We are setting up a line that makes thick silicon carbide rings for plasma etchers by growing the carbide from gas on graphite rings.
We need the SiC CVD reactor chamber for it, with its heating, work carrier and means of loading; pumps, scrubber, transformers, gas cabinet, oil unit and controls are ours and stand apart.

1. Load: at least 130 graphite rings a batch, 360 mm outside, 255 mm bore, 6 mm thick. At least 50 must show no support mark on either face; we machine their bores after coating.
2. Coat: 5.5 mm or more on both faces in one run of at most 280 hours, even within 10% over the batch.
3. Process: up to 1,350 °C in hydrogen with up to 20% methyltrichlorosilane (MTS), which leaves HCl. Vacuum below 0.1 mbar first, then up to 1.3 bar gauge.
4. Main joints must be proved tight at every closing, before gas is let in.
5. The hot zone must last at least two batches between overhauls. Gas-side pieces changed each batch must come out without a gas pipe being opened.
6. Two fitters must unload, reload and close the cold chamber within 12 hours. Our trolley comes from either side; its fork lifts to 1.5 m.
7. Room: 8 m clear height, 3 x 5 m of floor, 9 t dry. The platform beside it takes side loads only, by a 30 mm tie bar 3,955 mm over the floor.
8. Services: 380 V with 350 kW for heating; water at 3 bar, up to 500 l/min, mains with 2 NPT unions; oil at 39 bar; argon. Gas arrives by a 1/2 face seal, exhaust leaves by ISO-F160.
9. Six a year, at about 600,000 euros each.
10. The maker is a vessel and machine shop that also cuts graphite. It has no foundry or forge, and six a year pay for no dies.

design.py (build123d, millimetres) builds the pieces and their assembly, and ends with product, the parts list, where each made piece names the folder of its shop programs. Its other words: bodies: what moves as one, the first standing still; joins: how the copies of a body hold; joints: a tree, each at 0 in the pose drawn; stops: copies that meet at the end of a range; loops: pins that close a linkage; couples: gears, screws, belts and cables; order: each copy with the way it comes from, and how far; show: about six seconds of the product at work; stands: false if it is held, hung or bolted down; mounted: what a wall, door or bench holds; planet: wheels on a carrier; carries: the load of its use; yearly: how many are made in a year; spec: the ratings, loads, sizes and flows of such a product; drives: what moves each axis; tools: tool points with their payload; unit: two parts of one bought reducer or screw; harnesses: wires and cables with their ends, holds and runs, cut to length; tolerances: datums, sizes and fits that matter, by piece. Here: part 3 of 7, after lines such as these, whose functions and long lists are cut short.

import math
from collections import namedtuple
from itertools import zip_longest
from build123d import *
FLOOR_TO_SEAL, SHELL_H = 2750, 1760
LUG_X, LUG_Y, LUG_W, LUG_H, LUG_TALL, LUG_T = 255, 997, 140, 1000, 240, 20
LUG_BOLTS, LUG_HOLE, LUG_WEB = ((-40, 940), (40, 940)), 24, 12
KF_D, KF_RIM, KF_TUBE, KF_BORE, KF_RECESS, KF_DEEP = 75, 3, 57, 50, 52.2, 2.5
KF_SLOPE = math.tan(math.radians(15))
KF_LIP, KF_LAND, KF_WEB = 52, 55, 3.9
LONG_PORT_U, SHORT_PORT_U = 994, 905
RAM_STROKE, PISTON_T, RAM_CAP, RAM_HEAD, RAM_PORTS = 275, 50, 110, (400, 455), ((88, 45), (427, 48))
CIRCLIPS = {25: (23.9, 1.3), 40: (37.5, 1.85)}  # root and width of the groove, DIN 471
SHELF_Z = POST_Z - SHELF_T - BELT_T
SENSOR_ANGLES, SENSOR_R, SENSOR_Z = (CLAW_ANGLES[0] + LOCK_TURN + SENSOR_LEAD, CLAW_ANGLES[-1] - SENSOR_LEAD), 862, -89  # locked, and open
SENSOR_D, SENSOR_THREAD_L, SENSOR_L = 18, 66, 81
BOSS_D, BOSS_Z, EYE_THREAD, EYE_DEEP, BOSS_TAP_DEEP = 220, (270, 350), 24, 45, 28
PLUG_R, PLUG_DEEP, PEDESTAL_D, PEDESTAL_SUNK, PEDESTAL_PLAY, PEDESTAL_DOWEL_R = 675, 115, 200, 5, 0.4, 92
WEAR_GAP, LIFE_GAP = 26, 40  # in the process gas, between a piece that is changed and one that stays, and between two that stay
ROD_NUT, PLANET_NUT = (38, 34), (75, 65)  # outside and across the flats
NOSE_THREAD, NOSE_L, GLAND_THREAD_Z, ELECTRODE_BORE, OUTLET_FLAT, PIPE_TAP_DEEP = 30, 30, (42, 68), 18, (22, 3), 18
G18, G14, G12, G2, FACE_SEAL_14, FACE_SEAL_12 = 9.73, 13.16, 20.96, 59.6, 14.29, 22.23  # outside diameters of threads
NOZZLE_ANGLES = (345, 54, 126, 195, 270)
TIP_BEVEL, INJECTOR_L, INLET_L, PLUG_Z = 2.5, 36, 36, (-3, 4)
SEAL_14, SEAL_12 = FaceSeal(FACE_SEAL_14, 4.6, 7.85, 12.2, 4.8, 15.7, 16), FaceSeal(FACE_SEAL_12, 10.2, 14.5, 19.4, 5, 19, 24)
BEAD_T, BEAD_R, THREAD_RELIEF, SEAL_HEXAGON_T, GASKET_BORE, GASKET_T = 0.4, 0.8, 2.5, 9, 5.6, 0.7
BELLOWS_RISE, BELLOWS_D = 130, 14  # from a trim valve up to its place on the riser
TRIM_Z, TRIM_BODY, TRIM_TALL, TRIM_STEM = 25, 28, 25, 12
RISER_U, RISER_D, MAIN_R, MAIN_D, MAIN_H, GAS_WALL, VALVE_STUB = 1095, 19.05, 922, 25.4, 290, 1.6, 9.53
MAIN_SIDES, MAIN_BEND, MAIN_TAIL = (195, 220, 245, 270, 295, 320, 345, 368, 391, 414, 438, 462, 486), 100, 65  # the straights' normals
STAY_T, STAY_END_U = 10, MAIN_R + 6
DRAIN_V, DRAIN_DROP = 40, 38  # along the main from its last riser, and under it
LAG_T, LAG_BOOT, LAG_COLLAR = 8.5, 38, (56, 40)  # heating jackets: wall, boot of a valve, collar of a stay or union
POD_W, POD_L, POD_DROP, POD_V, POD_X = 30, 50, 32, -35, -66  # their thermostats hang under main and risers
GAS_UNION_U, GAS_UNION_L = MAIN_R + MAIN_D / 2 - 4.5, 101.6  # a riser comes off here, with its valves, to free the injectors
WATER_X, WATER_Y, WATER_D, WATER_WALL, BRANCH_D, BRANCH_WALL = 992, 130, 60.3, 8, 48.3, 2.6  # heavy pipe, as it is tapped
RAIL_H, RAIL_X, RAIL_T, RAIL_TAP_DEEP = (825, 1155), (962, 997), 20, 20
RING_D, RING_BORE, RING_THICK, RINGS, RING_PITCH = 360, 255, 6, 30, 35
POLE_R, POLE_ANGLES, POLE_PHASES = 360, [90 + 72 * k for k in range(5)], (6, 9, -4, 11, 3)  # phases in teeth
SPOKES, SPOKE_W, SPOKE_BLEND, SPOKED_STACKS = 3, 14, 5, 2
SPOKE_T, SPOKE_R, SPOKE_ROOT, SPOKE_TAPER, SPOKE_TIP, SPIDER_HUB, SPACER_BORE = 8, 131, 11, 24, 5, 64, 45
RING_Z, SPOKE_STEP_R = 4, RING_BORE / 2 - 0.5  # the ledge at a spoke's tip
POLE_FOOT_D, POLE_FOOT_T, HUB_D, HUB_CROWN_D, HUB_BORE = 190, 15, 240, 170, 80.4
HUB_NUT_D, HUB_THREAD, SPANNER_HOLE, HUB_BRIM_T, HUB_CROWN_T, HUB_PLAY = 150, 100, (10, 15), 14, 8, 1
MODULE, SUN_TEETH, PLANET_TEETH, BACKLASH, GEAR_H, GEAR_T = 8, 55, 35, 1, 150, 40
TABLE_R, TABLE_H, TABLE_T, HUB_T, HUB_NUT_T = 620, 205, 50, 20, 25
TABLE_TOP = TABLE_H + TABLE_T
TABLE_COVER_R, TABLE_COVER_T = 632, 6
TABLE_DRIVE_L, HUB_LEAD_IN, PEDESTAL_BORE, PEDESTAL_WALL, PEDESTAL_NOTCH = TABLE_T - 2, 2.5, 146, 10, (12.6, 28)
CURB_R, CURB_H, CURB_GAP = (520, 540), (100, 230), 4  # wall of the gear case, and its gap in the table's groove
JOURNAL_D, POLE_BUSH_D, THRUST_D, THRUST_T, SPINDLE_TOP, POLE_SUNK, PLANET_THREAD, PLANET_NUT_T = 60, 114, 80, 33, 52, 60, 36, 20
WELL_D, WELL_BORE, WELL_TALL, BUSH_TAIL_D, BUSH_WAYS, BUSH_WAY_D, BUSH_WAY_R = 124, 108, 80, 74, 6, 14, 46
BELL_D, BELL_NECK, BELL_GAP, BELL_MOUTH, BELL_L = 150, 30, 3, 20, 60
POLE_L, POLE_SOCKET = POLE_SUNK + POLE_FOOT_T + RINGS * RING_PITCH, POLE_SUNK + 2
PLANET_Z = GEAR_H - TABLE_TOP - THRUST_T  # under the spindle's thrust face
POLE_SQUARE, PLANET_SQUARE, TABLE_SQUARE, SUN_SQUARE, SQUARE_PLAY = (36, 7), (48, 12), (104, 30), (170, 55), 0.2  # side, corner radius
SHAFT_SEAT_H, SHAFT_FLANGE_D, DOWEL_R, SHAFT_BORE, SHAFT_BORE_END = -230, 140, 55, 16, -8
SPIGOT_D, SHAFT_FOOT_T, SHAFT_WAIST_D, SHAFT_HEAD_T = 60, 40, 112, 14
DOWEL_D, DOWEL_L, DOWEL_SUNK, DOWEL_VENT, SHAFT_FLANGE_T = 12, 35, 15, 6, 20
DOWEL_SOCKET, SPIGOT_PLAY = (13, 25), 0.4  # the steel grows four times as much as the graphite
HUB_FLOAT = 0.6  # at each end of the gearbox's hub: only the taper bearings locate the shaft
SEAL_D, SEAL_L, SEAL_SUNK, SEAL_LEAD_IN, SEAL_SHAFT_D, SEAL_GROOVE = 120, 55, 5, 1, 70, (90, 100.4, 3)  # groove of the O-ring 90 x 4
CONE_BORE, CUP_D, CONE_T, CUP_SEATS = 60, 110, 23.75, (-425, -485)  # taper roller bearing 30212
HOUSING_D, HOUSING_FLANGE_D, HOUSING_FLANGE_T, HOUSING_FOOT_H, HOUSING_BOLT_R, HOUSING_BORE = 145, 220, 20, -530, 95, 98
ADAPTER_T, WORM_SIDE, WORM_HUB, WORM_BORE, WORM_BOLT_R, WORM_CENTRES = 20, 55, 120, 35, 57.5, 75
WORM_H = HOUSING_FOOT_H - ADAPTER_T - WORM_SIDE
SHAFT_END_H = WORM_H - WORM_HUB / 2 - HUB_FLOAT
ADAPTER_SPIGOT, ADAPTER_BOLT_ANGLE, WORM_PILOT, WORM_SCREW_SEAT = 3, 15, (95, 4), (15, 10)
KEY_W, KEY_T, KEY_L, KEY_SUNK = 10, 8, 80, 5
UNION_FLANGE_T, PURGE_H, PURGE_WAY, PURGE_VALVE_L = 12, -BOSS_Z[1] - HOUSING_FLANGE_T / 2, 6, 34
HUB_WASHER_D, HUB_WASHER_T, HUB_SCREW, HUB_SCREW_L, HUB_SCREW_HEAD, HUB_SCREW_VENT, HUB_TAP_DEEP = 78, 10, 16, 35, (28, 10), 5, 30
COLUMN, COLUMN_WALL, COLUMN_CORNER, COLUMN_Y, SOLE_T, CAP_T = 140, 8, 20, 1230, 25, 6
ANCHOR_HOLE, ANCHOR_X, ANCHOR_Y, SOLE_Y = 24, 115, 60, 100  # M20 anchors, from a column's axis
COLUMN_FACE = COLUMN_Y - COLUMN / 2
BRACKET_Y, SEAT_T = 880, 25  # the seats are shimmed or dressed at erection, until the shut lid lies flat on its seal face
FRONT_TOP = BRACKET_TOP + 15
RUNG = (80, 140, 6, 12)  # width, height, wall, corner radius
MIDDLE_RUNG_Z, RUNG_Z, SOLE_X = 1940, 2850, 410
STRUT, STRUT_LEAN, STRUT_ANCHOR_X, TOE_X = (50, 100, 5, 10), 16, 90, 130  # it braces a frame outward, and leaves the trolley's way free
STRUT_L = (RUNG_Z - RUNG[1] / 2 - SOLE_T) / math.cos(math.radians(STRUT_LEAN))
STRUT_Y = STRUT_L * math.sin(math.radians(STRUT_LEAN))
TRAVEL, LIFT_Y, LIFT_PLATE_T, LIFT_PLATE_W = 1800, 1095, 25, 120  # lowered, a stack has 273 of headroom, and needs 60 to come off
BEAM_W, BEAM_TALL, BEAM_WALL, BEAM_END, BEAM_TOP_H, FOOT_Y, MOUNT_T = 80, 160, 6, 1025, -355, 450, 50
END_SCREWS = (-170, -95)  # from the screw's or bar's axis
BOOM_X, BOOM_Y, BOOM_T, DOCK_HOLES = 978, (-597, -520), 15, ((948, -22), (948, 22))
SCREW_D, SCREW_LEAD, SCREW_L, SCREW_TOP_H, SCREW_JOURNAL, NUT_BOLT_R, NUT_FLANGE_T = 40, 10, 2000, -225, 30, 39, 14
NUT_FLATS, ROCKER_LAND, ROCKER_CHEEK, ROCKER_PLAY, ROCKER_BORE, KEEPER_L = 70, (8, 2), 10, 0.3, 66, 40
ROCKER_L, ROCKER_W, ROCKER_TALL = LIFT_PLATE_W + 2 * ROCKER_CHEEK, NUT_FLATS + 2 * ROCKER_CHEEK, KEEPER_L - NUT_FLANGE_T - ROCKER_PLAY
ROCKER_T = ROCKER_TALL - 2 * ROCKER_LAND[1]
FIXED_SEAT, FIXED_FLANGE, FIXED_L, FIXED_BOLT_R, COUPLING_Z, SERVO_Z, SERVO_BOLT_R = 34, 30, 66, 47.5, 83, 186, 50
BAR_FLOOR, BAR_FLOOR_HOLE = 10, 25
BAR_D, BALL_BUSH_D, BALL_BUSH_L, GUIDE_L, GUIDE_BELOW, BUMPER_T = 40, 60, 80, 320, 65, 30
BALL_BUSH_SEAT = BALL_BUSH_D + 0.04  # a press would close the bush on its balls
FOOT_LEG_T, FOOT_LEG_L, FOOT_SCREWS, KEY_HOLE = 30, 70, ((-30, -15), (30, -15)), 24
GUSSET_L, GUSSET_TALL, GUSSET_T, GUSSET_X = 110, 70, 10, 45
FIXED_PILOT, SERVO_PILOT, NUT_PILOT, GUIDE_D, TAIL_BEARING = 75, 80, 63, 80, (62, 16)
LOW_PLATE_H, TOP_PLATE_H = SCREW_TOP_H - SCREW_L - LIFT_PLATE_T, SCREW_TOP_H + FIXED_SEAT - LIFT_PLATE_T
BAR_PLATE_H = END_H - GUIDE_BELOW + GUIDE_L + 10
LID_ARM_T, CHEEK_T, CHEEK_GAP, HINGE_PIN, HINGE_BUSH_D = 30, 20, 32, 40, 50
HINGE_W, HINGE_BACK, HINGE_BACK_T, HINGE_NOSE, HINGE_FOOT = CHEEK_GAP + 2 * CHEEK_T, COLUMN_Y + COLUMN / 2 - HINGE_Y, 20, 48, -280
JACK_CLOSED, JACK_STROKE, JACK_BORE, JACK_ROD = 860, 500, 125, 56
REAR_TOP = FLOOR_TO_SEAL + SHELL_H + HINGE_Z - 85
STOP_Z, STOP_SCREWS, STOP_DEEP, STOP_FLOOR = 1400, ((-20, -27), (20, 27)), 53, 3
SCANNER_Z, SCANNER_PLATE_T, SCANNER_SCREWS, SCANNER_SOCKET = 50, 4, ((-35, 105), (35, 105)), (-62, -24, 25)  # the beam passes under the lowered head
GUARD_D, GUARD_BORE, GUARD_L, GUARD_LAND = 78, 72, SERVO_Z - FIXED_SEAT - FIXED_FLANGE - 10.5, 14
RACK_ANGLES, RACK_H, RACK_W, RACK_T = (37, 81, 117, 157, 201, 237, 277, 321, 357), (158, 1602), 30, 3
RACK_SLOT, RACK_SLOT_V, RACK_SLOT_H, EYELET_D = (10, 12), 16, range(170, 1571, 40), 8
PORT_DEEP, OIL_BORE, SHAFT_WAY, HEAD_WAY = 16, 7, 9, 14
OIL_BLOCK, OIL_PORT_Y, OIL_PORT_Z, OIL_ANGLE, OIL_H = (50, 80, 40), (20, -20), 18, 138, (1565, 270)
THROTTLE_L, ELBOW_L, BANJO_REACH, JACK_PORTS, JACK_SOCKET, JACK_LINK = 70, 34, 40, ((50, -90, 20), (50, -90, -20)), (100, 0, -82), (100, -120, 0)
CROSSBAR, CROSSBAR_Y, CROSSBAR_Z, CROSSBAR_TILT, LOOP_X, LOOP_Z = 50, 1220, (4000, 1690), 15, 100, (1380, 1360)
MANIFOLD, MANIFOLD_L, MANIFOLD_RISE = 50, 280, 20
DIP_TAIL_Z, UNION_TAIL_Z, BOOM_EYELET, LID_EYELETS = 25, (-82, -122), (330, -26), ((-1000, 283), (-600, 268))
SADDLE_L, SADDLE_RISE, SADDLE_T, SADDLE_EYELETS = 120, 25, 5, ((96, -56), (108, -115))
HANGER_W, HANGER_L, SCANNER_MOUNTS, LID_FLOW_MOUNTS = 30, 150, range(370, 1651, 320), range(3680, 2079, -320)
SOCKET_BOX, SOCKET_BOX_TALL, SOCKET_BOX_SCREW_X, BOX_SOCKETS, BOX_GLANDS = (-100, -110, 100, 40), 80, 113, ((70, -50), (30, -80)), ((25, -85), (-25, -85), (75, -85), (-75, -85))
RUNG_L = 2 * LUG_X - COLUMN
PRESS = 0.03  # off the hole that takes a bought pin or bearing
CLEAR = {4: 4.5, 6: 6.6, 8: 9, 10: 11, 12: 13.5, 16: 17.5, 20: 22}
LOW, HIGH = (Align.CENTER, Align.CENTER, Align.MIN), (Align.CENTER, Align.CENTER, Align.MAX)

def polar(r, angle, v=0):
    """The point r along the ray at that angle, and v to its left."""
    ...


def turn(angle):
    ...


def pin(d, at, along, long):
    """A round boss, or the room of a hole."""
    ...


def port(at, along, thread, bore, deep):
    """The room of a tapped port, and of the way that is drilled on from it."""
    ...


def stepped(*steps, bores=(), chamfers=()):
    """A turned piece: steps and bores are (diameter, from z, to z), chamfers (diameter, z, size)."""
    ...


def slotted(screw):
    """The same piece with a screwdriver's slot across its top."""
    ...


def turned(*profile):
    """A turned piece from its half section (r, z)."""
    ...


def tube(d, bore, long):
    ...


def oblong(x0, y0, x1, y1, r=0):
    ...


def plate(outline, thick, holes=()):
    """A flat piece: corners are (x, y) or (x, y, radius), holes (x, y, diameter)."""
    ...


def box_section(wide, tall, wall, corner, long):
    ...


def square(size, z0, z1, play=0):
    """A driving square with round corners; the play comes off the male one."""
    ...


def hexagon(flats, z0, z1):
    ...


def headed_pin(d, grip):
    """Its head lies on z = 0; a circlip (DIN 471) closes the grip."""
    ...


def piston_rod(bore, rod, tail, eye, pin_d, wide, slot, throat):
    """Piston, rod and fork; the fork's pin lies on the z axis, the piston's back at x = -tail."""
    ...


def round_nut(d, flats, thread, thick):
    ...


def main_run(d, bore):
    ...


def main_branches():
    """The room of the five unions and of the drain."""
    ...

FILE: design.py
def make_riser_rail():
    x0, x1 = (x - WATER_X for x in RAIL_X)
    with BuildPart() as rail:
        add(plate(oblong(x0, 10 - WATER_Y, x1, WATER_Y - 10), RAIL_T, [(0, side * WATER_Y, WATER_D) for side in (-1, 1)]))
        add(pin(6, (x1, 0, RAIL_T / 2), (-1, 0, 0), RAIL_TAP_DEEP), mode=Mode.SUBTRACT)
    return rail.part


def make_cable_rack():
    """A folded angle that stands on the jacket; its slotted face lies on z = 0, its web on x = 0."""
    with BuildPart() as rack:
        with BuildSketch(Plane.XZ.offset(-RACK_H[1])) as angle:
            with Locations((RACK_T / 2, 0)):
                Rectangle(RACK_W, RACK_T, align=(Align.MAX, Align.MIN))
                Rectangle(RACK_T, RACK_W, align=(Align.MAX, Align.MIN))
            fillet(angle.vertices().sort_by_distance((RACK_T / 2, 0, 0))[0], 2 * RACK_T)
            fillet(angle.vertices().sort_by_distance((-RACK_T / 2, RACK_T, 0))[0], RACK_T)
        extrude(amount=RACK_H[1] - RACK_H[0])
        with BuildSketch():
            with Locations(*[(-RACK_SLOT_V, h) for h in RACK_SLOT_H]):
                RectangleRounded(*RACK_SLOT, 2)
        extrude(amount=RACK_T, mode=Mode.SUBTRACT)
    return rack.part


def ported(wide, tall, long, ways):
    """A block that stands on z = 0; each way is (mouth, direction, thread, bore, depth). The hoses' crimped male ends screw into it."""
    with BuildPart() as block:
        Box(wide, tall, long, align=LOW)
        for way in ways:
            add(port(*way), mode=Mode.SUBTRACT)
    return block.part


OIL_OUTLETS = [((side * OIL_BLOCK[0] / 2, y, OIL_PORT_Z), (-side, 0, 0), G14, OIL_BORE, OIL_BLOCK[0] / 2 + 1) for side in (-1, 1) for y in OIL_PORT_Y]
OIL_INLETS = [((0, y, OIL_BLOCK[2]), (0, 0, -1), G14, OIL_BORE - 1, OIL_BLOCK[2] - OIL_PORT_Z) for y in OIL_PORT_Y]
CROSSBAR_WAYS = [((0, face * CROSSBAR / 2, RUNG_L / 2 + side * LOOP_X), (0, -face, 0), G12, HEAD_WAY, CROSSBAR / 2 + 1) for face in (1, -1) for side in (1, -1)]
HEAD_PORTS = [((0, 0, (1 + side) * MANIFOLD_L / 2), (0, 0, -side), G12, HEAD_WAY, MANIFOLD_L / 2 - LOOP_X + 12) for side in (1, -1)]
LOOP_PORTS = [((0, -MANIFOLD / 2, MANIFOLD_L / 2 + side * LOOP_X), (0, 1, 0), G12, HEAD_WAY - 1, MANIFOLD / 2) for side in (1, -1)]
PURGE_PORTS = [((0, -MANIFOLD / 2, MANIFOLD_L / 2), (0, 1, 0), G14, PURGE_WAY + 1, MANIFOLD / 2 + 15), ((MANIFOLD / 2, 10, MANIFOLD_L / 2), (-1, 0, 0), G14, PURGE_WAY, MANIFOLD / 2)]
CROSSBAR_PURGE = [((0, face * CROSSBAR / 2, RUNG_L / 2), (0, -face, 0), G14, PURGE_WAY, CROSSBAR / 2 + 1) for face in (1, -1)]
FLOW_PORTS = [((-CROSSBAR / 2, 0, RUNG_L / 2 + side * LOOP_X), (1, 0, 0), G14, SHAFT_WAY, CROSSBAR / 2) for side in (-1, 1)]  # into the return ways of lid and bottom head


def make_oil_manifold():
    """Two tees, which share a valve's two lines between a pair of cylinders."""
    return ported(*OIL_BLOCK, OIL_OUTLETS + OIL_INLETS)


def make_water_crossbar():
    """The plant's hoses meet those of the lid here."""
    return ported(CROSSBAR, CROSSBAR, RUNG_L, CROSSBAR_WAYS + FLOW_PORTS[:1])


def make_lift_crossbar():
    """The same for the bottom head, with a third way for the argon that purges shaft and gears."""
    return ported(CROSSBAR, CROSSBAR, RUNG_L, CROSSBAR_WAYS + CROSSBAR_PURGE + FLOW_PORTS[1:])


def make_water_manifold():
    """The hanging hoses end here: supply and return turn out to its ends, and the argon passes between them."""
    return ported(MANIFOLD, MANIFOLD, MANIFOLD_L, HEAD_PORTS + LOOP_PORTS + PURGE_PORTS)


# ---------------------------------------------------------------- Work carrier
def gear(teeth, hole):
    """An involute spur wheel of 20 degrees with a tooth on +x; two arcs make a flank."""
    pitch = MODULE * teeth / 2
    base, root, tip = pitch * math.cos(math.radians(20)), pitch - 1.25 * MODULE, pitch + MODULE
    involute = lambda r: math.tan(a := math.acos(min(base / r, 1))) - a
    half = lambda r: math.degrees((math.pi * MODULE / 2 - BACKLASH) / (2 * pitch) + involute(pitch) - involute(r))
    radii = [root + (tip - root) * share for share in (0, 0.25, 0.45, 0.7, 1)]
    with BuildPart() as wheel:
        with BuildSketch() as rim:
            with BuildLine():
                for a in (360 * k / teeth for k in range(teeth)):
                    for side in (-1, 1):
                        flank = [polar(r, a + side * half(r)) for r in radii]
                        for k in (0, 2):
                            ThreePointArc(*flank[k:k + 3])
                    CenterArc((0, 0), tip, a - half(tip), 2 * half(tip))
                    CenterArc((0, 0), root, a + half(root), 360 / teeth - 2 * half(root))
            make_face()
            fillet(rim.vertices().filter_by(lambda v: math.hypot(v.X, v.Y) < radii[1]), 0.4 * MODULE)
        extrude(amount=GEAR_T, dir=(0, 0, 1))
        add(square(hole, 0, GEAR_T), mode=Mode.SUBTRACT)
    return wheel.part


def make_sun_gear():
    return gear(SUN_TEETH, SUN_SQUARE)


def make_planet_gear():
    return gear(PLANET_TEETH, PLANET_SQUARE)


PEDESTAL_H = -BOSS_Z[0] - PEDESTAL_SUNK
PEDESTAL_L = GEAR_H - PEDESTAL_H
PEDESTAL_BORES = [(PEDESTAL_BORE, 0, PEDESTAL_L + GEAR_T), (PEDESTAL_D - 2 * PEDESTAL_WALL, 0, PEDESTAL_L - 2 * PEDESTAL_WALL)]


def make_sun_pedestal():
    """A thin tube that stands on the cooled drive boss, where a dowel in its notch keeps it from turning; the gears' argon rises inside it."""
    wide, tall = PEDESTAL_NOTCH
    with BuildPart() as pedestal:
        Cylinder(PEDESTAL_D / 2, PEDESTAL_L, align=LOW)
        add(square(SUN_SQUARE, PEDESTAL_L, PEDESTAL_L + GEAR_T, SQUARE_PLAY))
        add(stepped(*PEDESTAL_BORES), mode=Mode.SUBTRACT)
        with BuildSketch(Plane.YZ):
            SlotOverall(2 * tall, wide, rotation=90)
        extrude(amount=PEDESTAL_D, mode=Mode.SUBTRACT)
    return pedestal.part


def table_shaft_side():
    """Radius and height along the stem, from its foot up to the shoulder under the table."""
    foot, r, waist = SHAFT_SEAT_H - TABLE_H, SHAFT_FLANGE_D / 2, SHAFT_WAIST_D / 2
    return [(r, foot), (r, foot + SHAFT_FOOT_T), (waist, foot + SHAFT_FOOT_T + r - waist), (waist, waist - r - SHAFT_HEAD_T), (r, -SHAFT_HEAD_T), (r, 0)]


def make_table_shaft():
    """z = 0 at the shoulder under the table. Its long thin waist keeps the steel under its foot to about 300 C."""
    foot, top = SHAFT_SEAT_H - TABLE_H, TABLE_T + HUB_T + HUB_NUT_T
    with BuildPart() as shaft:
        add(turned((0, foot), *table_shaft_side(), (0, 0)))
        add([stepped((HUB_THREAD, 0, top), chamfers=[(HUB_THREAD, top, HUB_LEAD_IN)]), square(TABLE_SQUARE, 0, TABLE_DRIVE_L, SQUARE_PLAY)])
        add(stepped((SPIGOT_D + SPIGOT_PLAY, foot, top), (HUB_BORE, foot + SHAFT_FOOT_T, top)), mode=Mode.SUBTRACT)
        add([pin(DOWEL_SOCKET[0], (x, 0, foot), (0, 0, 1), DOWEL_SOCKET[1]) for x in (-DOWEL_R, DOWEL_R)], mode=Mode.SUBTRACT)
    return shaft.part


def make_gear_curb():
    """With floor felt and table it shuts the gears in; their argon leaves over its edge at 0.2 m/s, and so keeps the process gas out."""
    return tube(2 * CURB_R[1], 2 * CURB_R[0], CURB_H[1] - CURB_H[0])


# Inner radius, outer radius and depth of the groove that runs over the curb, and of its mouth
TABLE_GROOVES = [(CURB_R[0] - CURB_GAP, CURB_R[1] + CURB_GAP, CURB_H[1] - TABLE_H + 6), (CURB_R[1], CURB_R[1] + LIFE_GAP, 15)]


def make_table():
    with BuildPart() as table:
        Cylinder(TABLE_R, TABLE_T, align=LOW)
        with PolarLocations(POLE_R, len(POLE_ANGLES), POLE_ANGLES[0]):
            Hole(POLE_BUSH_D / 2)
        add(square(TABLE_SQUARE, 0, TABLE_T), mode=Mode.SUBTRACT)
        for inner, outer, deep in TABLE_GROOVES:
            add(tube(2 * outer, 2 * inner, deep), mode=Mode.SUBTRACT)
    return table.part


TABLE_COVER_HOLES = [(0, 0, HUB_NUT_D + HUB_PLAY), *[(*polar(POLE_R, a), WELL_D + LIFE_GAP) for a in POLE_ANGLES]]


def make_table_cover():
    """A wear part: it takes the table's coat, and is lifted off by its overhanging rim after each batch."""
    with BuildPart() as cover:
        Cylinder(TABLE_COVER_R, TABLE_COVER_T, align=LOW)
        for x, y, d in TABLE_COVER_HOLES:
            with Locations((x, y)):
                Hole(d / 2)
    return cover.part


HUB_CAP_DEEP = HUB_T + HUB_NUT_T + HUB_PLAY - TABLE_COVER_T


def make_hub_cap():
    """A wear part: it stands on the table's cover, and keeps the coat off the nut, its thread and its spanner holes."""
    top = HUB_CAP_DEEP + HUB_CROWN_T
    return stepped((HUB_D, 0, HUB_BRIM_T), (HUB_CROWN_D, 0, top), bores=[(HUB_NUT_D + 2 * HUB_PLAY, 0, HUB_CAP_DEEP), (HUB_BORE, 0, top)])


def make_hub_plate():
    return tube(HUB_NUT_D, HUB_THREAD + 0.4, HUB_T)


def make_hub_nut():
    with BuildPart() as nut:
        add(tube(HUB_NUT_D, HUB_THREAD, HUB_NUT_T))
        add([pin(SPANNER_HOLE[0], (side * HUB_NUT_D / 2, 0, HUB_NUT_T / 2), (-side, 0, 0), SPANNER_HOLE[1]) for side in (-1, 1)], mode=Mode.SUBTRACT)  # for a pin spanner
    return nut.part


def pole_bush_blank():
    foot, seat = GEAR_H + GEAR_T + 1 - TABLE_TOP, POLE_BUSH_D - 0.1
    return stepped((WELL_D, 0, WELL_TALL), (seat, -TABLE_T, 0), (BUSH_TAIL_D, foot, 0), bores=[(JOURNAL_D, foot, THRUST_T), (WELL_BORE, THRUST_T, WELL_TALL)],
                   chamfers=[(seat, -TABLE_T, 1), (JOURNAL_D, THRUST_T, 1)])


def make_pole_bush():
    """Its thrust face lies at the bottom of a well, which argon from the gear case fills."""
    with BuildPart() as bush:
        add(pole_bush_blank())
        with PolarLocations(BUSH_WAY_R, BUSH_WAYS):
            Hole(BUSH_WAY_D / 2)
    return bush.part


def spindle_blank():
    """z = 0 on the thrust face. The thread runs out inside the planet."""
    tip = PLANET_Z - PLANET_NUT_T
    return stepped((THRUST_D, 0, SPINDLE_TOP), (JOURNAL_D - 0.2, PLANET_Z + 7, 0), (PLANET_THREAD, tip, 0), chamfers=[(PLANET_THREAD, tip, 2)])


def make_pole_spindle():
    with BuildPart() as spindle:
        add(spindle_blank())
        with BuildSketch(Plane.XY.offset(PLANET_Z)):  # the square that the planet drives
            Circle(JOURNAL_D)
            RectangleRounded(PLANET_SQUARE[0] - SQUARE_PLAY, PLANET_SQUARE[0] - SQUARE_PLAY, PLANET_SQUARE[1], mode=Mode.SUBTRACT)
        extrude(amount=GEAR_T, mode=Mode.SUBTRACT)
        add(square(POLE_SQUARE, SPINDLE_TOP - POLE_SOCKET, SPINDLE_TOP), mode=Mode.SUBTRACT)
    return spindle.part


def make_planet_nut():
    return round_nut(*PLANET_NUT, PLANET_THREAD, PLANET_NUT_T)


def stack_foot_blank():
    """z = 0 on the spindle's top."""
    return stepped((POLE_FOOT_D, 0, POLE_FOOT_T), (BELL_D, -BELL_NECK, 0), (POLE_FOOT_D, -BELL_L, -BELL_NECK),
                   bores=[(WELL_D + 2 * BELL_GAP, -BELL_L, 0), (WELL_D + 2 * WEAR_GAP, -BELL_L, BELL_MOUTH - BELL_L)])


def make_stack_foot():
    """A bell over the bearing's well. With the pole cemented in, a stack is one cassette, which the trolley's fork lifts by this brim."""
    with BuildPart() as foot:
        add(stack_foot_blank())
        add(square(POLE_SQUARE, 0, POLE_FOOT_T), mode=Mode.SUBTRACT)
    return foot.part


def make_pole():
    return square(POLE_SQUARE, 0, POLE_L, SQUARE_PLAY)


def make_spider():
    """Its hub is the spacer. Three narrow ledges centre the substrate by its bore and carry it by its edge, so that both faces lie open to the gas."""
    side = [(0, SPOKE_W / 2), (SPOKE_R - SPOKE_TAPER, SPOKE_W / 2), (SPOKE_R, SPOKE_TIP / 2)]
    with BuildPart() as spider:
        with BuildSketch() as star:
            Circle(SPIDER_HUB / 2)
            with PolarLocations(0, SPOKES):
                Polygon(*[(x, -y) for x, y in side], *reversed(side), align=None)
            fillet(star.vertices().sort_by_distance((0, 0, 0))[:2 * SPOKES], SPOKE_ROOT)
        extrude(amount=SPOKE_T)
        with BuildSketch(Plane.XY.offset(RING_Z)):
            with PolarLocations(SPOKE_STEP_R + SPOKE_W / 2, SPOKES):
                Rectangle(SPOKE_W, SPOKE_W)
        extrude(amount=SPOKE_T, mode=Mode.SUBTRACT)
        Cylinder(SPIDER_HUB / 2, RING_PITCH, align=LOW)
        add(square(POLE_SQUARE, 0, RING_PITCH), mode=Mode.SUBTRACT)
    return spider.part


def make_substrate():
    return tube(RING_D, RING_BORE, RING_THICK)


def make_spoked_substrate():
    """It needs no spider, so no ledge marks its face; the spokes are cut away after coating."""
    with BuildPart() as wheel:
        with BuildSketch() as blank:
            Circle(RING_D / 2)
            Circle(RING_BORE / 2, mode=Mode.SUBTRACT)
            Circle(SPIDER_HUB / 2)
            with PolarLocations(SPOKE_R / 2, SPOKES):
                Rectangle(SPOKE_R, SPOKE_W)
            for d, blend in ((SPIDER_HUB, SPOKE_ROOT), (RING_BORE, SPOKE_BLEND)):
                fillet(blank.vertices().filter_by(lambda v: abs(math.hypot(v.X, v.Y) - d / 2) < 0.1), blend)
        extrude(amount=RING_THICK)
        add(square(POLE_SQUARE, 0, RING_THICK), mode=Mode.SUBTRACT)
    return wheel.part


def make_spacer():
    return tube(SPIDER_HUB, SPACER_BORE, RING_PITCH - RING_THICK)


# The drive shaft's end, the start of its thread and its bearing shoulder, from the seat of the graphite shaft
SHAFT_END_Z, SHAFT_THREAD_Z, SHAFT_SHOULDER_Z = (h - SHAFT_SEAT_H for h in (SHAFT_END_H, HOUSING_FOOT_H + 2, CUP_SEATS[0] + CONE_T))
SHAFT_NECK_Z, SHAFT_SPIGOT = SHAFT_END_Z + WORM_HUB + 2 * HUB_FLOAT, SHAFT_FOOT_T - 1
SHAFT_STEPS = [(WORM_BORE - 0.03, SHAFT_END_Z, SHAFT_NECK_Z), (WORM_BORE + 10, SHAFT_NECK_Z, SHAFT_THREAD_Z), (CONE_BORE, SHAFT_THREAD_Z, SHAFT_SHOULDER_Z),
               (SEAL_SHAFT_D, SHAFT_SHOULDER_Z, -SHAFT_FLANGE_T), (SHAFT_FLANGE_D, -SHAFT_FLANGE_T, 0), (SPIGOT_D, 0, SHAFT_SPIGOT)]
SHAFT_CHAMFERS = [*[(d, foot, 1) for d, foot, top in SHAFT_STEPS[:4]], (SHAFT_STEPS[-1][0], SHAFT_SPIGOT, 1)]


def make_drive_shaft():
    """Water-cooled up to its flange by a blind bore, so that no joint lies between water and process."""
    bores = [(SHAFT_BORE, SHAFT_END_Z, SHAFT_BORE_END), (G12, SHAFT_END_Z, SHAFT_END_Z + PIPE_TAP_DEEP), (HUB_SCREW, SHAFT_SPIGOT - HUB_TAP_DEEP, SHAFT_SPIGOT)]
    with BuildPart() as shaft:
        add(stepped(*SHAFT_STEPS, bores=bores, chamfers=SHAFT_CHAMFERS))
        add([pin(DOWEL_D - PRESS, (x, 0, 0), (0, 0, -1), DOWEL_SUNK) for x in (-DOWEL_R, DOWEL_R)], mode=Mode.SUBTRACT)
        with PolarLocations(DOWEL_R, 2):  # they vent the dowels' seats, and take a drift
            Hole(DOWEL_VENT / 2)
        with BuildSketch(Plane.YZ.offset(WORM_BORE / 2 - KEY_SUNK)):
            with Locations((0, WORM_H - SHAFT_SEAT_H)):
                SlotOverall(KEY_L, KEY_W, rotation=90)
        extrude(amount=KEY_T, mode=Mode.SUBTRACT)
    return shaft.part


def make_hub_washer():
    """It holds the graphite shaft down on its flange, against the tilt of a part load."""
    return tube(HUB_WASHER_D, CLEAR[HUB_SCREW], HUB_WASHER_T)


def hub_screw_blank():
    """It is drilled through, to vent its blind hole."""
    head, tall = HUB_SCREW_HEAD
    return stepped((HUB_SCREW, -HUB_SCREW_L, 0), (head, 0, tall), bores=[(HUB_SCREW_VENT, -HUB_SCREW_L, tall)], chamfers=[(HUB_SCREW, -HUB_SCREW_L, 1.5)])


def make_hub_screw():
    return slotted(hub_screw_blank())


HOUSING_L = -BOSS_Z[1] - HOUSING_FOOT_H
HOUSING_STEPS = [(HOUSING_FLANGE_D, 0, HOUSING_FLANGE_T), (HOUSING_D, HOUSING_FLANGE_T, HOUSING_L - HOUSING_FLANGE_T), (HOUSING_FLANGE_D, HOUSING_L - HOUSING_FLANGE_T, HOUSING_L)]
HOUSING_BORES = [(HOUSING_BORE, 0, HOUSING_L), (CUP_D - PRESS, 0, CUP_SEATS[1] - HOUSING_FOOT_H), (CUP_D - PRESS, CUP_SEATS[0] - HOUSING_FOOT_H, HOUSING_L), (SEAL_D, HOUSING_L + SEAL_SUNK - SEAL_L, HOUSING_L)]
HOUSING_CHAMFERS = [(CUP_D - PRESS, 0, 1), (CUP_D - PRESS, HOUSING_L + SEAL_SUNK - SEAL_L, 1), (SEAL_D, HOUSING_L, 1)]
HOUSING_PURGE = ((0, -HOUSING_FLANGE_D / 2, PURGE_H - HOUSING_FOOT_H), (0, 1, 0), G14, PURGE_WAY, (HOUSING_FLANGE_D - SEAL_D) / 2 + 3)


def make_bearing_housing():
    with BuildPart() as housing:
        add(stepped(*HOUSING_STEPS, bores=HOUSING_BORES, chamfers=HOUSING_CHAMFERS))
        with PolarLocations(HOUSING_BOLT_R, 4, ADAPTER_BOLT_ANGLE):
            Cylinder(CLEAR[12] / 2, HOUSING_FLANGE_T, align=LOW, mode=Mode.SUBTRACT)
        with Locations((0, 0, HOUSING_L)):
            with PolarLocations(HOUSING_BOLT_R, 6):
                Cylinder(CLEAR[12] / 2, HOUSING_FLANGE_T, align=HIGH, mode=Mode.SUBTRACT)
        add(port(*HOUSING_PURGE), mode=Mode.SUBTRACT)
    return housing.part


def make_gearbox_adapter():
    spigot, (pilot, deep) = CUP_D - 0.1, WORM_PILOT
    with BuildPart() as adapter:
        add(stepped((HOUSING_FLANGE_D, -ADAPTER_T, 0), (spigot, 0, ADAPTER_SPIGOT), bores=[(CONE_BORE + 2, -ADAPTER_T, ADAPTER_SPIGOT), (pilot, -ADAPTER_T, deep - ADAPTER_T)],
                    chamfers=[(spigot, ADAPTER_SPIGOT, 0.5), (pilot, -ADAPTER_T, 0.5)]))
        with PolarLocations(HOUSING_BOLT_R, 4, ADAPTER_BOLT_ANGLE):
            Hole(6)
        with PolarLocations(WORM_BOLT_R, 4, 45):
            CounterBoreHole(CLEAR[8] / 2, WORM_SCREW_SEAT[0] / 2, WORM_SCREW_SEAT[1])
    return adapter.part


# ---------------------------------------------------------------- Frame, lift and lid hinge
COLUMN_TAPS = [(6, x, SCANNER_Z + z) for x, z in SCANNER_SCREWS]  # all four are drilled in one jig
# Size, wall and place of the holes for a foot bracket's screws, which go in through the far wall and clamp the near one
COLUMN_HOLES = [(d, side, x, FLOOR_TO_SEAL + LOW_PLATE_H + z) for x, z in FOOT_SCREWS for d, side in ((CLEAR[12], -1), (KEY_HOLE, 1))]


def column(top):
    with BuildPart() as piece:
        add(box_section(COLUMN, COLUMN, COLUMN_WALL, COLUMN_CORNER, top - SOLE_T))
        add([pin(d, (x, 0, z - SOLE_T), (0, -1, 0), COLUMN) for d, x, z in COLUMN_TAPS], mode=Mode.SUBTRACT)
        add([pin(d, (x, 0, z - SOLE_T), (0, side, 0), COLUMN) for d, side, x, z in COLUMN_HOLES], mode=Mode.SUBTRACT)
    return piece.part


def make_front_column():
    with BuildPart() as piece:
        add(column(FRONT_TOP))
        add([pin(4, (x, 0, STOP_Z + z - SOLE_T), (0, 1, 0), COLUMN) for x, z in STOP_SCREWS], mode=Mode.SUBTRACT)
    return piece.part


def make_rear_column():
    return column(REAR_TOP)


def make_bracket_beam():
    return box_section(COLUMN, COLUMN, COLUMN_WALL, COLUMN_CORNER, COLUMN_FACE - BRACKET_Y)


def make_rung():
    return box_section(*RUNG, RUNG_L)

def make_middle_rung():
    with BuildPart() as rung:
        add(make_rung())
        add([pin(6, (0, 0, RUNG_L / 2 + side * SOCKET_BOX_SCREW_X), (0, 1, 0), RUNG[1]) for side in (-1, 1)], mode=Mode.SUBTRACT)
    return rung.part


def make_strut():
    """Both ends are mitred, to lie level."""
    with BuildPart() as piece:
        with Locations((0, 0, -STRUT[0])):
            add(box_section(*STRUT, STRUT_L + 2 * STRUT[0]))
        for z, keep in ((0, Keep.TOP), (STRUT_L, Keep.BOTTOM)):
            split(bisect_by=Plane.XY.offset(z).rotated((0, -STRUT_LEAN, 0)), keep=keep)
    return piece.part


def make_sole_plate():
    rows = ((LUG_X - ANCHOR_X, 0), (LUG_X + ANCHOR_X, 0), (STRUT_ANCHOR_X, STRUT_Y))
    anchors = [(side * x, y + off, ANCHOR_HOLE) for side in (-1, 1) for x, y in rows for off in (-ANCHOR_Y, ANCHOR_Y)]
    half = [(SOLE_X, -SOLE_Y, 15), (SOLE_X, SOLE_Y, 15), (TOE_X, SOLE_Y, 50), (TOE_X, STRUT_Y + SOLE_Y, 15)]
    return plate(half + [(-x, y, r) for x, y, r in reversed(half)], SOLE_T, anchors)


def make_column_cap():
    half = COLUMN / 2 - 3
    return plate(oblong(-half, -half, half, half, COLUMN_CORNER - 3), CAP_T, [(0, 0, 8)])


def make_bracket_seat():
    return plate(oblong(-62, -52, 62, 52, 5), SEAT_T, [(x, 0, 20) for x, y in LUG_BOLTS])


def lift_plate(holes):
    """A shelf on a column, drawn about the axis of the screw or bar."""
    half, back = LIFT_PLATE_W / 2, COLUMN_FACE - LIFT_Y
    return plate([(-half, -half, 10), (half, -half, 10), (half, back), (-half, back)], LIFT_PLATE_T, holes)


def four(r, d):
    return [(*polar(r, 45 + 90 * k), d) for k in range(4)]


def make_bar_plate():
    with BuildPart() as piece:
        add(lift_plate([(0, 0, BAR_D)]))
        add(pin(10, (0, 0, LIFT_PLATE_T / 2), (0, -1, 0), LIFT_PLATE_W), mode=Mode.SUBTRACT)
    return piece.part


def foot_bracket(bore, floor, hole):
    """It is screwed on, so that the screw or bar can be changed."""
    back = COLUMN_FACE - LIFT_Y
    with BuildPart() as bracket:
        add(lift_plate([(0, 0, hole)]))
        add(pin(bore, (0, 0, floor), (0, 0, 1), LIFT_PLATE_T), mode=Mode.SUBTRACT)
        with Locations((0, back, 0)):
            Box(LIFT_PLATE_W, FOOT_LEG_T, FOOT_LEG_L, align=(Align.CENTER, Align.MAX, Align.MAX))
        add([pin(12, (x, back, z), (0, -1, 0), FOOT_LEG_T) for x, z in FOOT_SCREWS], mode=Mode.SUBTRACT)
    return bracket.part


BEARING_SEAT, BAR_SEAT = (TAIL_BEARING[0] - PRESS, LIFT_PLATE_T - TAIL_BEARING[1], TAIL_BEARING[0] - 6), (BAR_D, BAR_FLOOR, BAR_FLOOR_HOLE)


def make_bearing_bracket():
    return foot_bracket(*BEARING_SEAT)


def make_bar_bracket():
    """The guide bar stands on the floor of its seat."""
    return foot_bracket(*BAR_SEAT)


def make_thrust_plate():
    return lift_plate([(0, 0, FIXED_PILOT), *four(FIXED_BOLT_R, 10)])


def make_servo_plate():
    return lift_plate([(0, 0, SERVO_PILOT), *four(SERVO_BOLT_R, 6)])


def make_coupling_guard():
    """It is dropped through the servo plate, and the servo's pilot keeps it in."""
    land = SERVO_PILOT - 0.2
    return stepped((GUARD_D, 0, GUARD_L), (land, GUARD_L - GUARD_LAND, GUARD_L), bores=[(GUARD_BORE, 0, GUARD_L)], chamfers=[(GUARD_D, 0, 1)])


def make_thrust_gusset():
    return plate([(0, 0), (-GUSSET_L, 0), (-GUSSET_L, -GUSSET_T), (-GUSSET_T, -GUSSET_TALL), (0, -GUSSET_TALL)], GUSSET_T)


def end_plate(holes):
    half = LIFT_PLATE_W / 2
    return plate(oblong(-half, END_SCREWS[0] - 30, half, 55, 10), LIFT_PLATE_T, [*holes, *[(0, y, CLEAR[16]) for y in END_SCREWS]])


KEEPERS = four(NUT_BOLT_R, 6)[::2]


def make_nut_plate():
    return end_plate([(0, 0, ROCKER_BORE), *KEEPERS])


def make_nut_rocker():
    """A gimbal under the nut plate: its crossed lands pass the weight to the ball nut but no tilt, and its cheeks keep the nut from turning."""
    land, proud = ROCKER_LAND
    with BuildPart() as rocker:
        Box(ROCKER_L, ROCKER_W, ROCKER_T)
        for face, across, along, gap in ((Plane.XY, ROCKER_L, ROCKER_W, LIFT_PLATE_W), (Plane.YX, ROCKER_W, ROCKER_L, NUT_FLATS)):
            with BuildSketch(face.offset(ROCKER_T / 2)):
                Rectangle(across, along)
                Rectangle(gap + ROCKER_PLAY, along, mode=Mode.SUBTRACT)
            extrude(amount=ROCKER_CHEEK)
            with BuildSketch(face.offset(ROCKER_T / 2)):
                Rectangle(land, along)
            extrude(amount=proud)
        Hole(ROCKER_BORE / 2)
        with Locations(*[(x, y) for x, y, d in KEEPERS]):
            Hole(CLEAR[8] / 2)
    return rocker.part


def make_guide_plate():
    return end_plate([(0, 0, GUIDE_D)])


def make_guide_housing():
    return stepped((GUIDE_D, 0, GUIDE_L), bores=[(BAR_D + 10, 0, GUIDE_L), (BALL_BUSH_SEAT, 0, BALL_BUSH_L), (BALL_BUSH_SEAT, GUIDE_L - BALL_BUSH_L, GUIDE_L)])


def make_guide_bar():
    with BuildPart() as bar:
        Cylinder(BAR_D / 2, BAR_PLATE_H + LIFT_PLATE_T - LOW_PLATE_H - BAR_FLOOR, align=LOW)
        chamfer(bar.edges().filter_by(GeomType.CIRCLE), 2)
    return bar.part


def make_carriage_beam():
    with BuildPart() as beam:
        add(box_section(BEAM_W, BEAM_TALL, BEAM_WALL, 2 * BEAM_WALL, 2 * BEAM_END))
        for z in (BEAM_END - FOOT_Y, BEAM_END + FOOT_Y):  # the mount's screw, and the way in for it
            add([pin(CLEAR[12], (0, 0, z), (0, 1, 0), BEAM_TALL), pin(KEY_HOLE, (0, 0, z), (0, -1, 0), BEAM_TALL)], mode=Mode.SUBTRACT)
    return beam.part


def make_carriage_tie():
    return box_section(BEAM_W, BEAM_TALL, BEAM_WALL, 2 * BEAM_WALL, 2 * LUG_X - BEAM_W)


def make_carriage_pad():
    return plate(oblong(-28, END_SCREWS[0] - 30, 28, BEAM_END - LIFT_Y, 5), LIFT_PLATE_T, [(0, y, 16) for y in END_SCREWS])


def make_hose_boom():
    """It carries the bottom head's manifold and hoses; the loading trolley docks in the holes at its ends."""
    half = (BOOM_Y[1] - BOOM_Y[0]) / 2
    holes = [(side * x, y, CLEAR[10]) for side in (-1, 1) for x, y in (*DOCK_HOLES, BOOM_EYELET)]
    return plate(oblong(-BOOM_X, -half, BOOM_X, half, 12), BOOM_T, holes)


def make_cable_saddle():
    """It turns the table's two cables down into their loops."""
    return plate([(0, 0, 3), (0, -130), (SADDLE_L, -130, 5), (SADDLE_L, 0, 100)], SADDLE_T, [(x, y, EYELET_D) for x, y in SADDLE_EYELETS])


def make_hose_hanger():
    """The shaft's two hoses are tied to its eye."""
    r = HANGER_W / 2
    return plate([(-r, 0), (-r, -HANGER_L - r, r - 1), (r, -HANGER_L - r, r - 1), (r, 0)], SADDLE_T, [(0, -HANGER_L, EYELET_D)])


def hinge_fork_blank():
    outline = [(HINGE_BACK, HINGE_FOOT), (HINGE_BACK + 30, HINGE_FOOT), (HINGE_NOSE, -20, 40), (HINGE_NOSE, HINGE_NOSE, HINGE_NOSE - 1), (-35, HINGE_NOSE, 45), (HINGE_BACK, -95)]
    return plate(outline, HINGE_W, [(0, 0, HINGE_PIN)])


def make_hinge_fork():
    """Both cheeks are one piece; gap and eye are cut after welding, in line with those of the other column."""
    with BuildPart() as fork:
        add(hinge_fork_blank())
        with Locations((HINGE_BACK + HINGE_BACK_T, 0, CHEEK_T)):
            Box(HINGE_NOSE - HINGE_BACK, -2 * HINGE_FOOT, CHEEK_GAP, align=(Align.MIN, Align.CENTER, Align.MIN), mode=Mode.SUBTRACT)
    return fork.part


def make_hinge_pin():
    return headed_pin(HINGE_PIN, HINGE_W)


def make_hinge_bush():
    tight = HINGE_BUSH_D + 0.06
    return stepped((tight, 0, LID_ARM_T), bores=[(HINGE_PIN, 0, LID_ARM_T)], chamfers=[(d, z, 0.8) for d in (tight, HINGE_PIN) for z in (0, LID_ARM_T)])


def make_lid_cylinder_barrel():
    front = JACK_CLOSED - 135
    with BuildPart() as barrel:
        Cylinder(45, LID_ARM_T)
        Box(62, 80, LID_ARM_T, align=(Align.MIN, Align.CENTER, Align.CENTER))
        Hole(HINGE_PIN / 2)
        add(pin(145, (60, 0, 0), (1, 0, 0), front - 60))
        with Locations((100, -85, 0)):  # double load-holding valve
            Box(60, 50, 80)
        add([pin(12, (100, -90, 0), (1, 0, 0), 550), pin(24, (650, -60, 0), (0, -1, 0), 42)])  # its pipe to the rod side
        add([pin(17, at, (1, 0, 0), 20) for at in JACK_PORTS] + [pin(12, JACK_SOCKET, (0, 0, 1), 15), pin(12, JACK_LINK, (0, 1, 0), 15)])
        add([pin(OIL_BORE, at, (1, 0, 0), 40) for at in JACK_PORTS], mode=Mode.SUBTRACT)
        add([pin(JACK_BORE, (90, 0, 0), (1, 0, 0), JACK_STROKE + PISTON_T), pin(JACK_ROD + 0.1, (90, 0, 0), (1, 0, 0), front)], mode=Mode.SUBTRACT)
    return barrel.part


def make_lid_cylinder_rod():
    return piston_rod(JACK_BORE, JACK_ROD, JACK_CLOSED - 90, 80, HINGE_PIN, HINGE_W, CHEEK_GAP, 100)


# ---------------------------------------------------------------- Bought parts
def cap_screw(d, long):
    """ISO 4762."""
    head, key = {4: (7, 3), 6: (10, 5), 8: (13, 6), 10: (16, 8), 12: (18, 10), 16: (24, 14)}[d]
    with BuildPart() as screw:
        add(stepped((d, -long, 0), (head, 0, d)))
        add(hexagon(key, 0.45 * d, d), mode=Mode.SUBTRACT)
    return screw.part


def hex_bolt(d, long):
    """ISO 4017."""
    flats, head = {12: (18, 7.5), 20: (30, 12.5)}[d]
    with BuildPart() as bolt:
        Cylinder(d / 2, long, align=HIGH)
        add(hexagon(flats, 0, head))
    return bolt.part


def make_fishplate_screw():
    with BuildPart() as screw:
        add(turned((0, 0), (0, -25), (5, -25), (5, -6.2), (11.2, 0)))
        add(hexagon(6, -4, 0), mode=Mode.SUBTRACT)
    return screw.part


def make_nut_screw():
    """ISO 7379; z = 0 at the end of its shoulder. It keeps nut and rocker under their plate, with the play that they need to tilt."""
    with BuildPart() as screw:
        add(stepped((6, -11, 0), (8, 0, KEEPER_L), (13, KEEPER_L, KEEPER_L + 5.5)))
        add(hexagon(4, KEEPER_L + 2.2, KEEPER_L + 5.5), mode=Mode.SUBTRACT)
    return screw.part


def make_bar_screw():
    with BuildPart() as screw:
        Cylinder(5, 30, align=HIGH)
        add(hexagon(5, -5, 0), mode=Mode.SUBTRACT)
    return screw.part


def o_ring(bore, cord):
    with BuildPart() as ring:
        Torus((bore + cord) / 2, cord / 2)
    return ring.part


def circlip(shaft, outside):
    groove, thick = CIRCLIPS[shaft][0], CIRCLIPS[shaft][1] - 0.1
    with BuildPart() as clip:
        add(tube(outside, groove, thick))
        Box(outside, 3, thick, align=(Align.MIN, Align.CENTER, Align.MIN), mode=Mode.SUBTRACT)
    return clip.part


def lock_nut(thread, d, thick):
    with BuildPart() as nut:
        add(tube(d, thread, thick))
        with PolarLocations(d / 2, 4):
            Box(5, 6, thick, align=LOW, mode=Mode.SUBTRACT)
    return nut.part


def make_lock_sensor():
    with BuildPart() as sensor:
        add([stepped((SENSOR_D, -SENSOR_THREAD_L, 0), (16.6, 9 - SENSOR_L, 0), (12, -SENSOR_L, 0)), hexagon(24, SHELF_Z - SENSOR_Z - 4, SHELF_Z - SENSOR_Z)])
    return sensor.part


def oil_fitting(long):
    """The banjo at its top leads the hose off toward -y."""
    eye = (0, 0, long - 10)
    with BuildPart() as fitting:
        add([stepped((G14, -10, 0), (16, 0, long)), hexagon(24, 0, long - 26), hexagon(22, long - 20, long)])
        add([pin(10, eye, (0, -1, 0), BANJO_REACH), pin(17, (0, -BANJO_REACH, eye[2]), (0, 1, 0), 24)])
        add([pin(6, (0, 0, -10), (0, 0, 1), long + 4), pin(5, eye, (0, -1, 0), BANJO_REACH)], mode=Mode.SUBTRACT)
    return fitting.part


def make_kf_clamp():
    wide = lambda r: KF_WEB / 2 + KF_RIM + 0.02 + KF_SLOPE * (KF_D / 2 - r)
    bore, root, outside = 31, KF_D / 2 + 2, 45
    with BuildPart() as clamp:
        add(turned((bore, -8), (outside, -8), (outside, 8), (bore, 8), (bore, wide(bore)), (root, wide(root)), (root, -wide(root)), (bore, -wide(bore))))
        with Locations((-outside - 4, 0, 0)):
            Cylinder(7, 16)  # hinge
        with Locations((outside + 6, 0, 0)):
            Box(16, 18, 16)  # lugs
        add([pin(6, (outside + 8, -13, 0), (0, 1, 0), 38), pin(11, (outside + 8, 9, 0), (0, 1, 0), 8)])  # swing bolt
        with Locations((outside + 8, 18, 0)):
            Box(3, 10, 26)  # wing nut
    return clamp.part


def make_centring_ring():
    with BuildPart() as ring:
        add([stepped((KF_LIP, -4, 4), (KF_LAND + 1, -KF_WEB / 2, KF_WEB / 2), bores=[(KF_BORE, -4, 4)]), o_ring(KF_LAND, 5)])
    return ring.part


def make_trim_valve():
    """z = 0 at the injector's bead, on which the gasket lies. The bellows takes up 2 of error each way between port and riser. One solid with nut and gasket"""
    middle, end = TRIM_Z, RISER_U - LONG_PORT_U - INJECTOR_L - 6.5
    elbow = (0, BELLOWS_RISE, middle)
    with BuildPart() as valve:
        add([hexagon(19.05, GASKET_T - 12.7, 8), stepped((VALVE_STUB, 0, middle))])
        with Locations((0, 0, middle)):
            Box(TRIM_BODY, TRIM_TALL, TRIM_BODY)
        add([pin(TRIM_STEM, (-32, 0, middle), (1, 0, 0), 64), pin(20, (20, 0, middle), (1, 0, 0), 12)])  # stem, lock screw and knob
        add([pin(VALVE_STUB, (0, 0, middle), (0, 1, 0), BELLOWS_RISE), pin(BELLOWS_D, (0, 18, middle), (0, 1, 0), BELLOWS_RISE - 32)])
        with Locations(elbow):
            Box(BELLOWS_D, BELLOWS_D, BELLOWS_D)
        add(pin(VALVE_STUB, elbow, (0, 0, 1), end - middle))
        add(stepped((FACE_SEAL_14, -13, 0), (GASKET_BORE, 0, GASKET_T), (SEAL_14.bore, 0, middle)), mode=Mode.SUBTRACT)
        add([pin(7, (0, -4, middle), (0, 1, 0), BELLOWS_RISE + 8), pin(6, elbow, (0, 0, 1), end - middle)], mode=Mode.SUBTRACT)
    return valve.part


def make_gas_union():
    """Face seal 3/4: two glands, male nut and female nut, drawn made up as one solid"""
    with BuildPart() as union:
        add([stepped((RISER_D, 0, GAS_UNION_L), (31.75, 25, 50)), hexagon(33.3, 25, 33), hexagon(38.1, 37, 65)])
        Hole(RISER_D / 2 - GAS_WALL)
    return union.part


def make_drain_valve():
    """z = 0 on the main's axis. Drawn shut, with the cap on its face seal."""
    body = DRAIN_DROP - TRIM_BODY / 2
    with BuildPart() as valve:
        add([stepped((VALVE_STUB, MAIN_D / 2 - 3, DRAIN_DROP + 30)), hexagon(19.05, DRAIN_DROP + 20, DRAIN_DROP + 44)])
        with Locations((0, 0, DRAIN_DROP)):
            Box(TRIM_BODY, TRIM_TALL, TRIM_BODY)
        add([pin(TRIM_STEM, (0, 0, DRAIN_DROP), (1, 0, 0), 40), pin(26, (32, 0, DRAIN_DROP), (1, 0, 0), 14)])  # stem and knob
        add(stepped((6, 0, body + 8)), mode=Mode.SUBTRACT)
    return valve.part


# The mouths of the sockets for the risers' jackets, and of that for the plant's cable
POD_SOCKETS = [turn(a) * Pos(MAIN_R, POD_V, -POD_DROP - 10) for a in (*NOZZLE_ANGLES, MAIN_SIDES[2])]


def make_main_heating_jacket():
    """It is slit along its length and shut by snaps; drawn shut"""
    with BuildPart() as jacket:
        add(main_run(MAIN_D + 2 * LAG_T, MAIN_D))
        with Locations(*POD_SOCKETS):
            Cylinder(6, 10, align=LOW)
            with Locations((0, 0, 10)):
                Box(POD_W, POD_L, POD_DROP - MAIN_D / 2 - 1, align=LOW)
        add(main_branches(), mode=Mode.SUBTRACT)
        with Locations(*[turn(a) * Pos(STAY_END_U + 1, 0, -2) for a in NOZZLE_ANGLES]):  # windows for the stays
            Box(2 * MAIN_D, STAY_T + 2, MAIN_D, align=(Align.MAX, Align.CENTER, Align.MAX), mode=Mode.SUBTRACT)
    return jacket.part
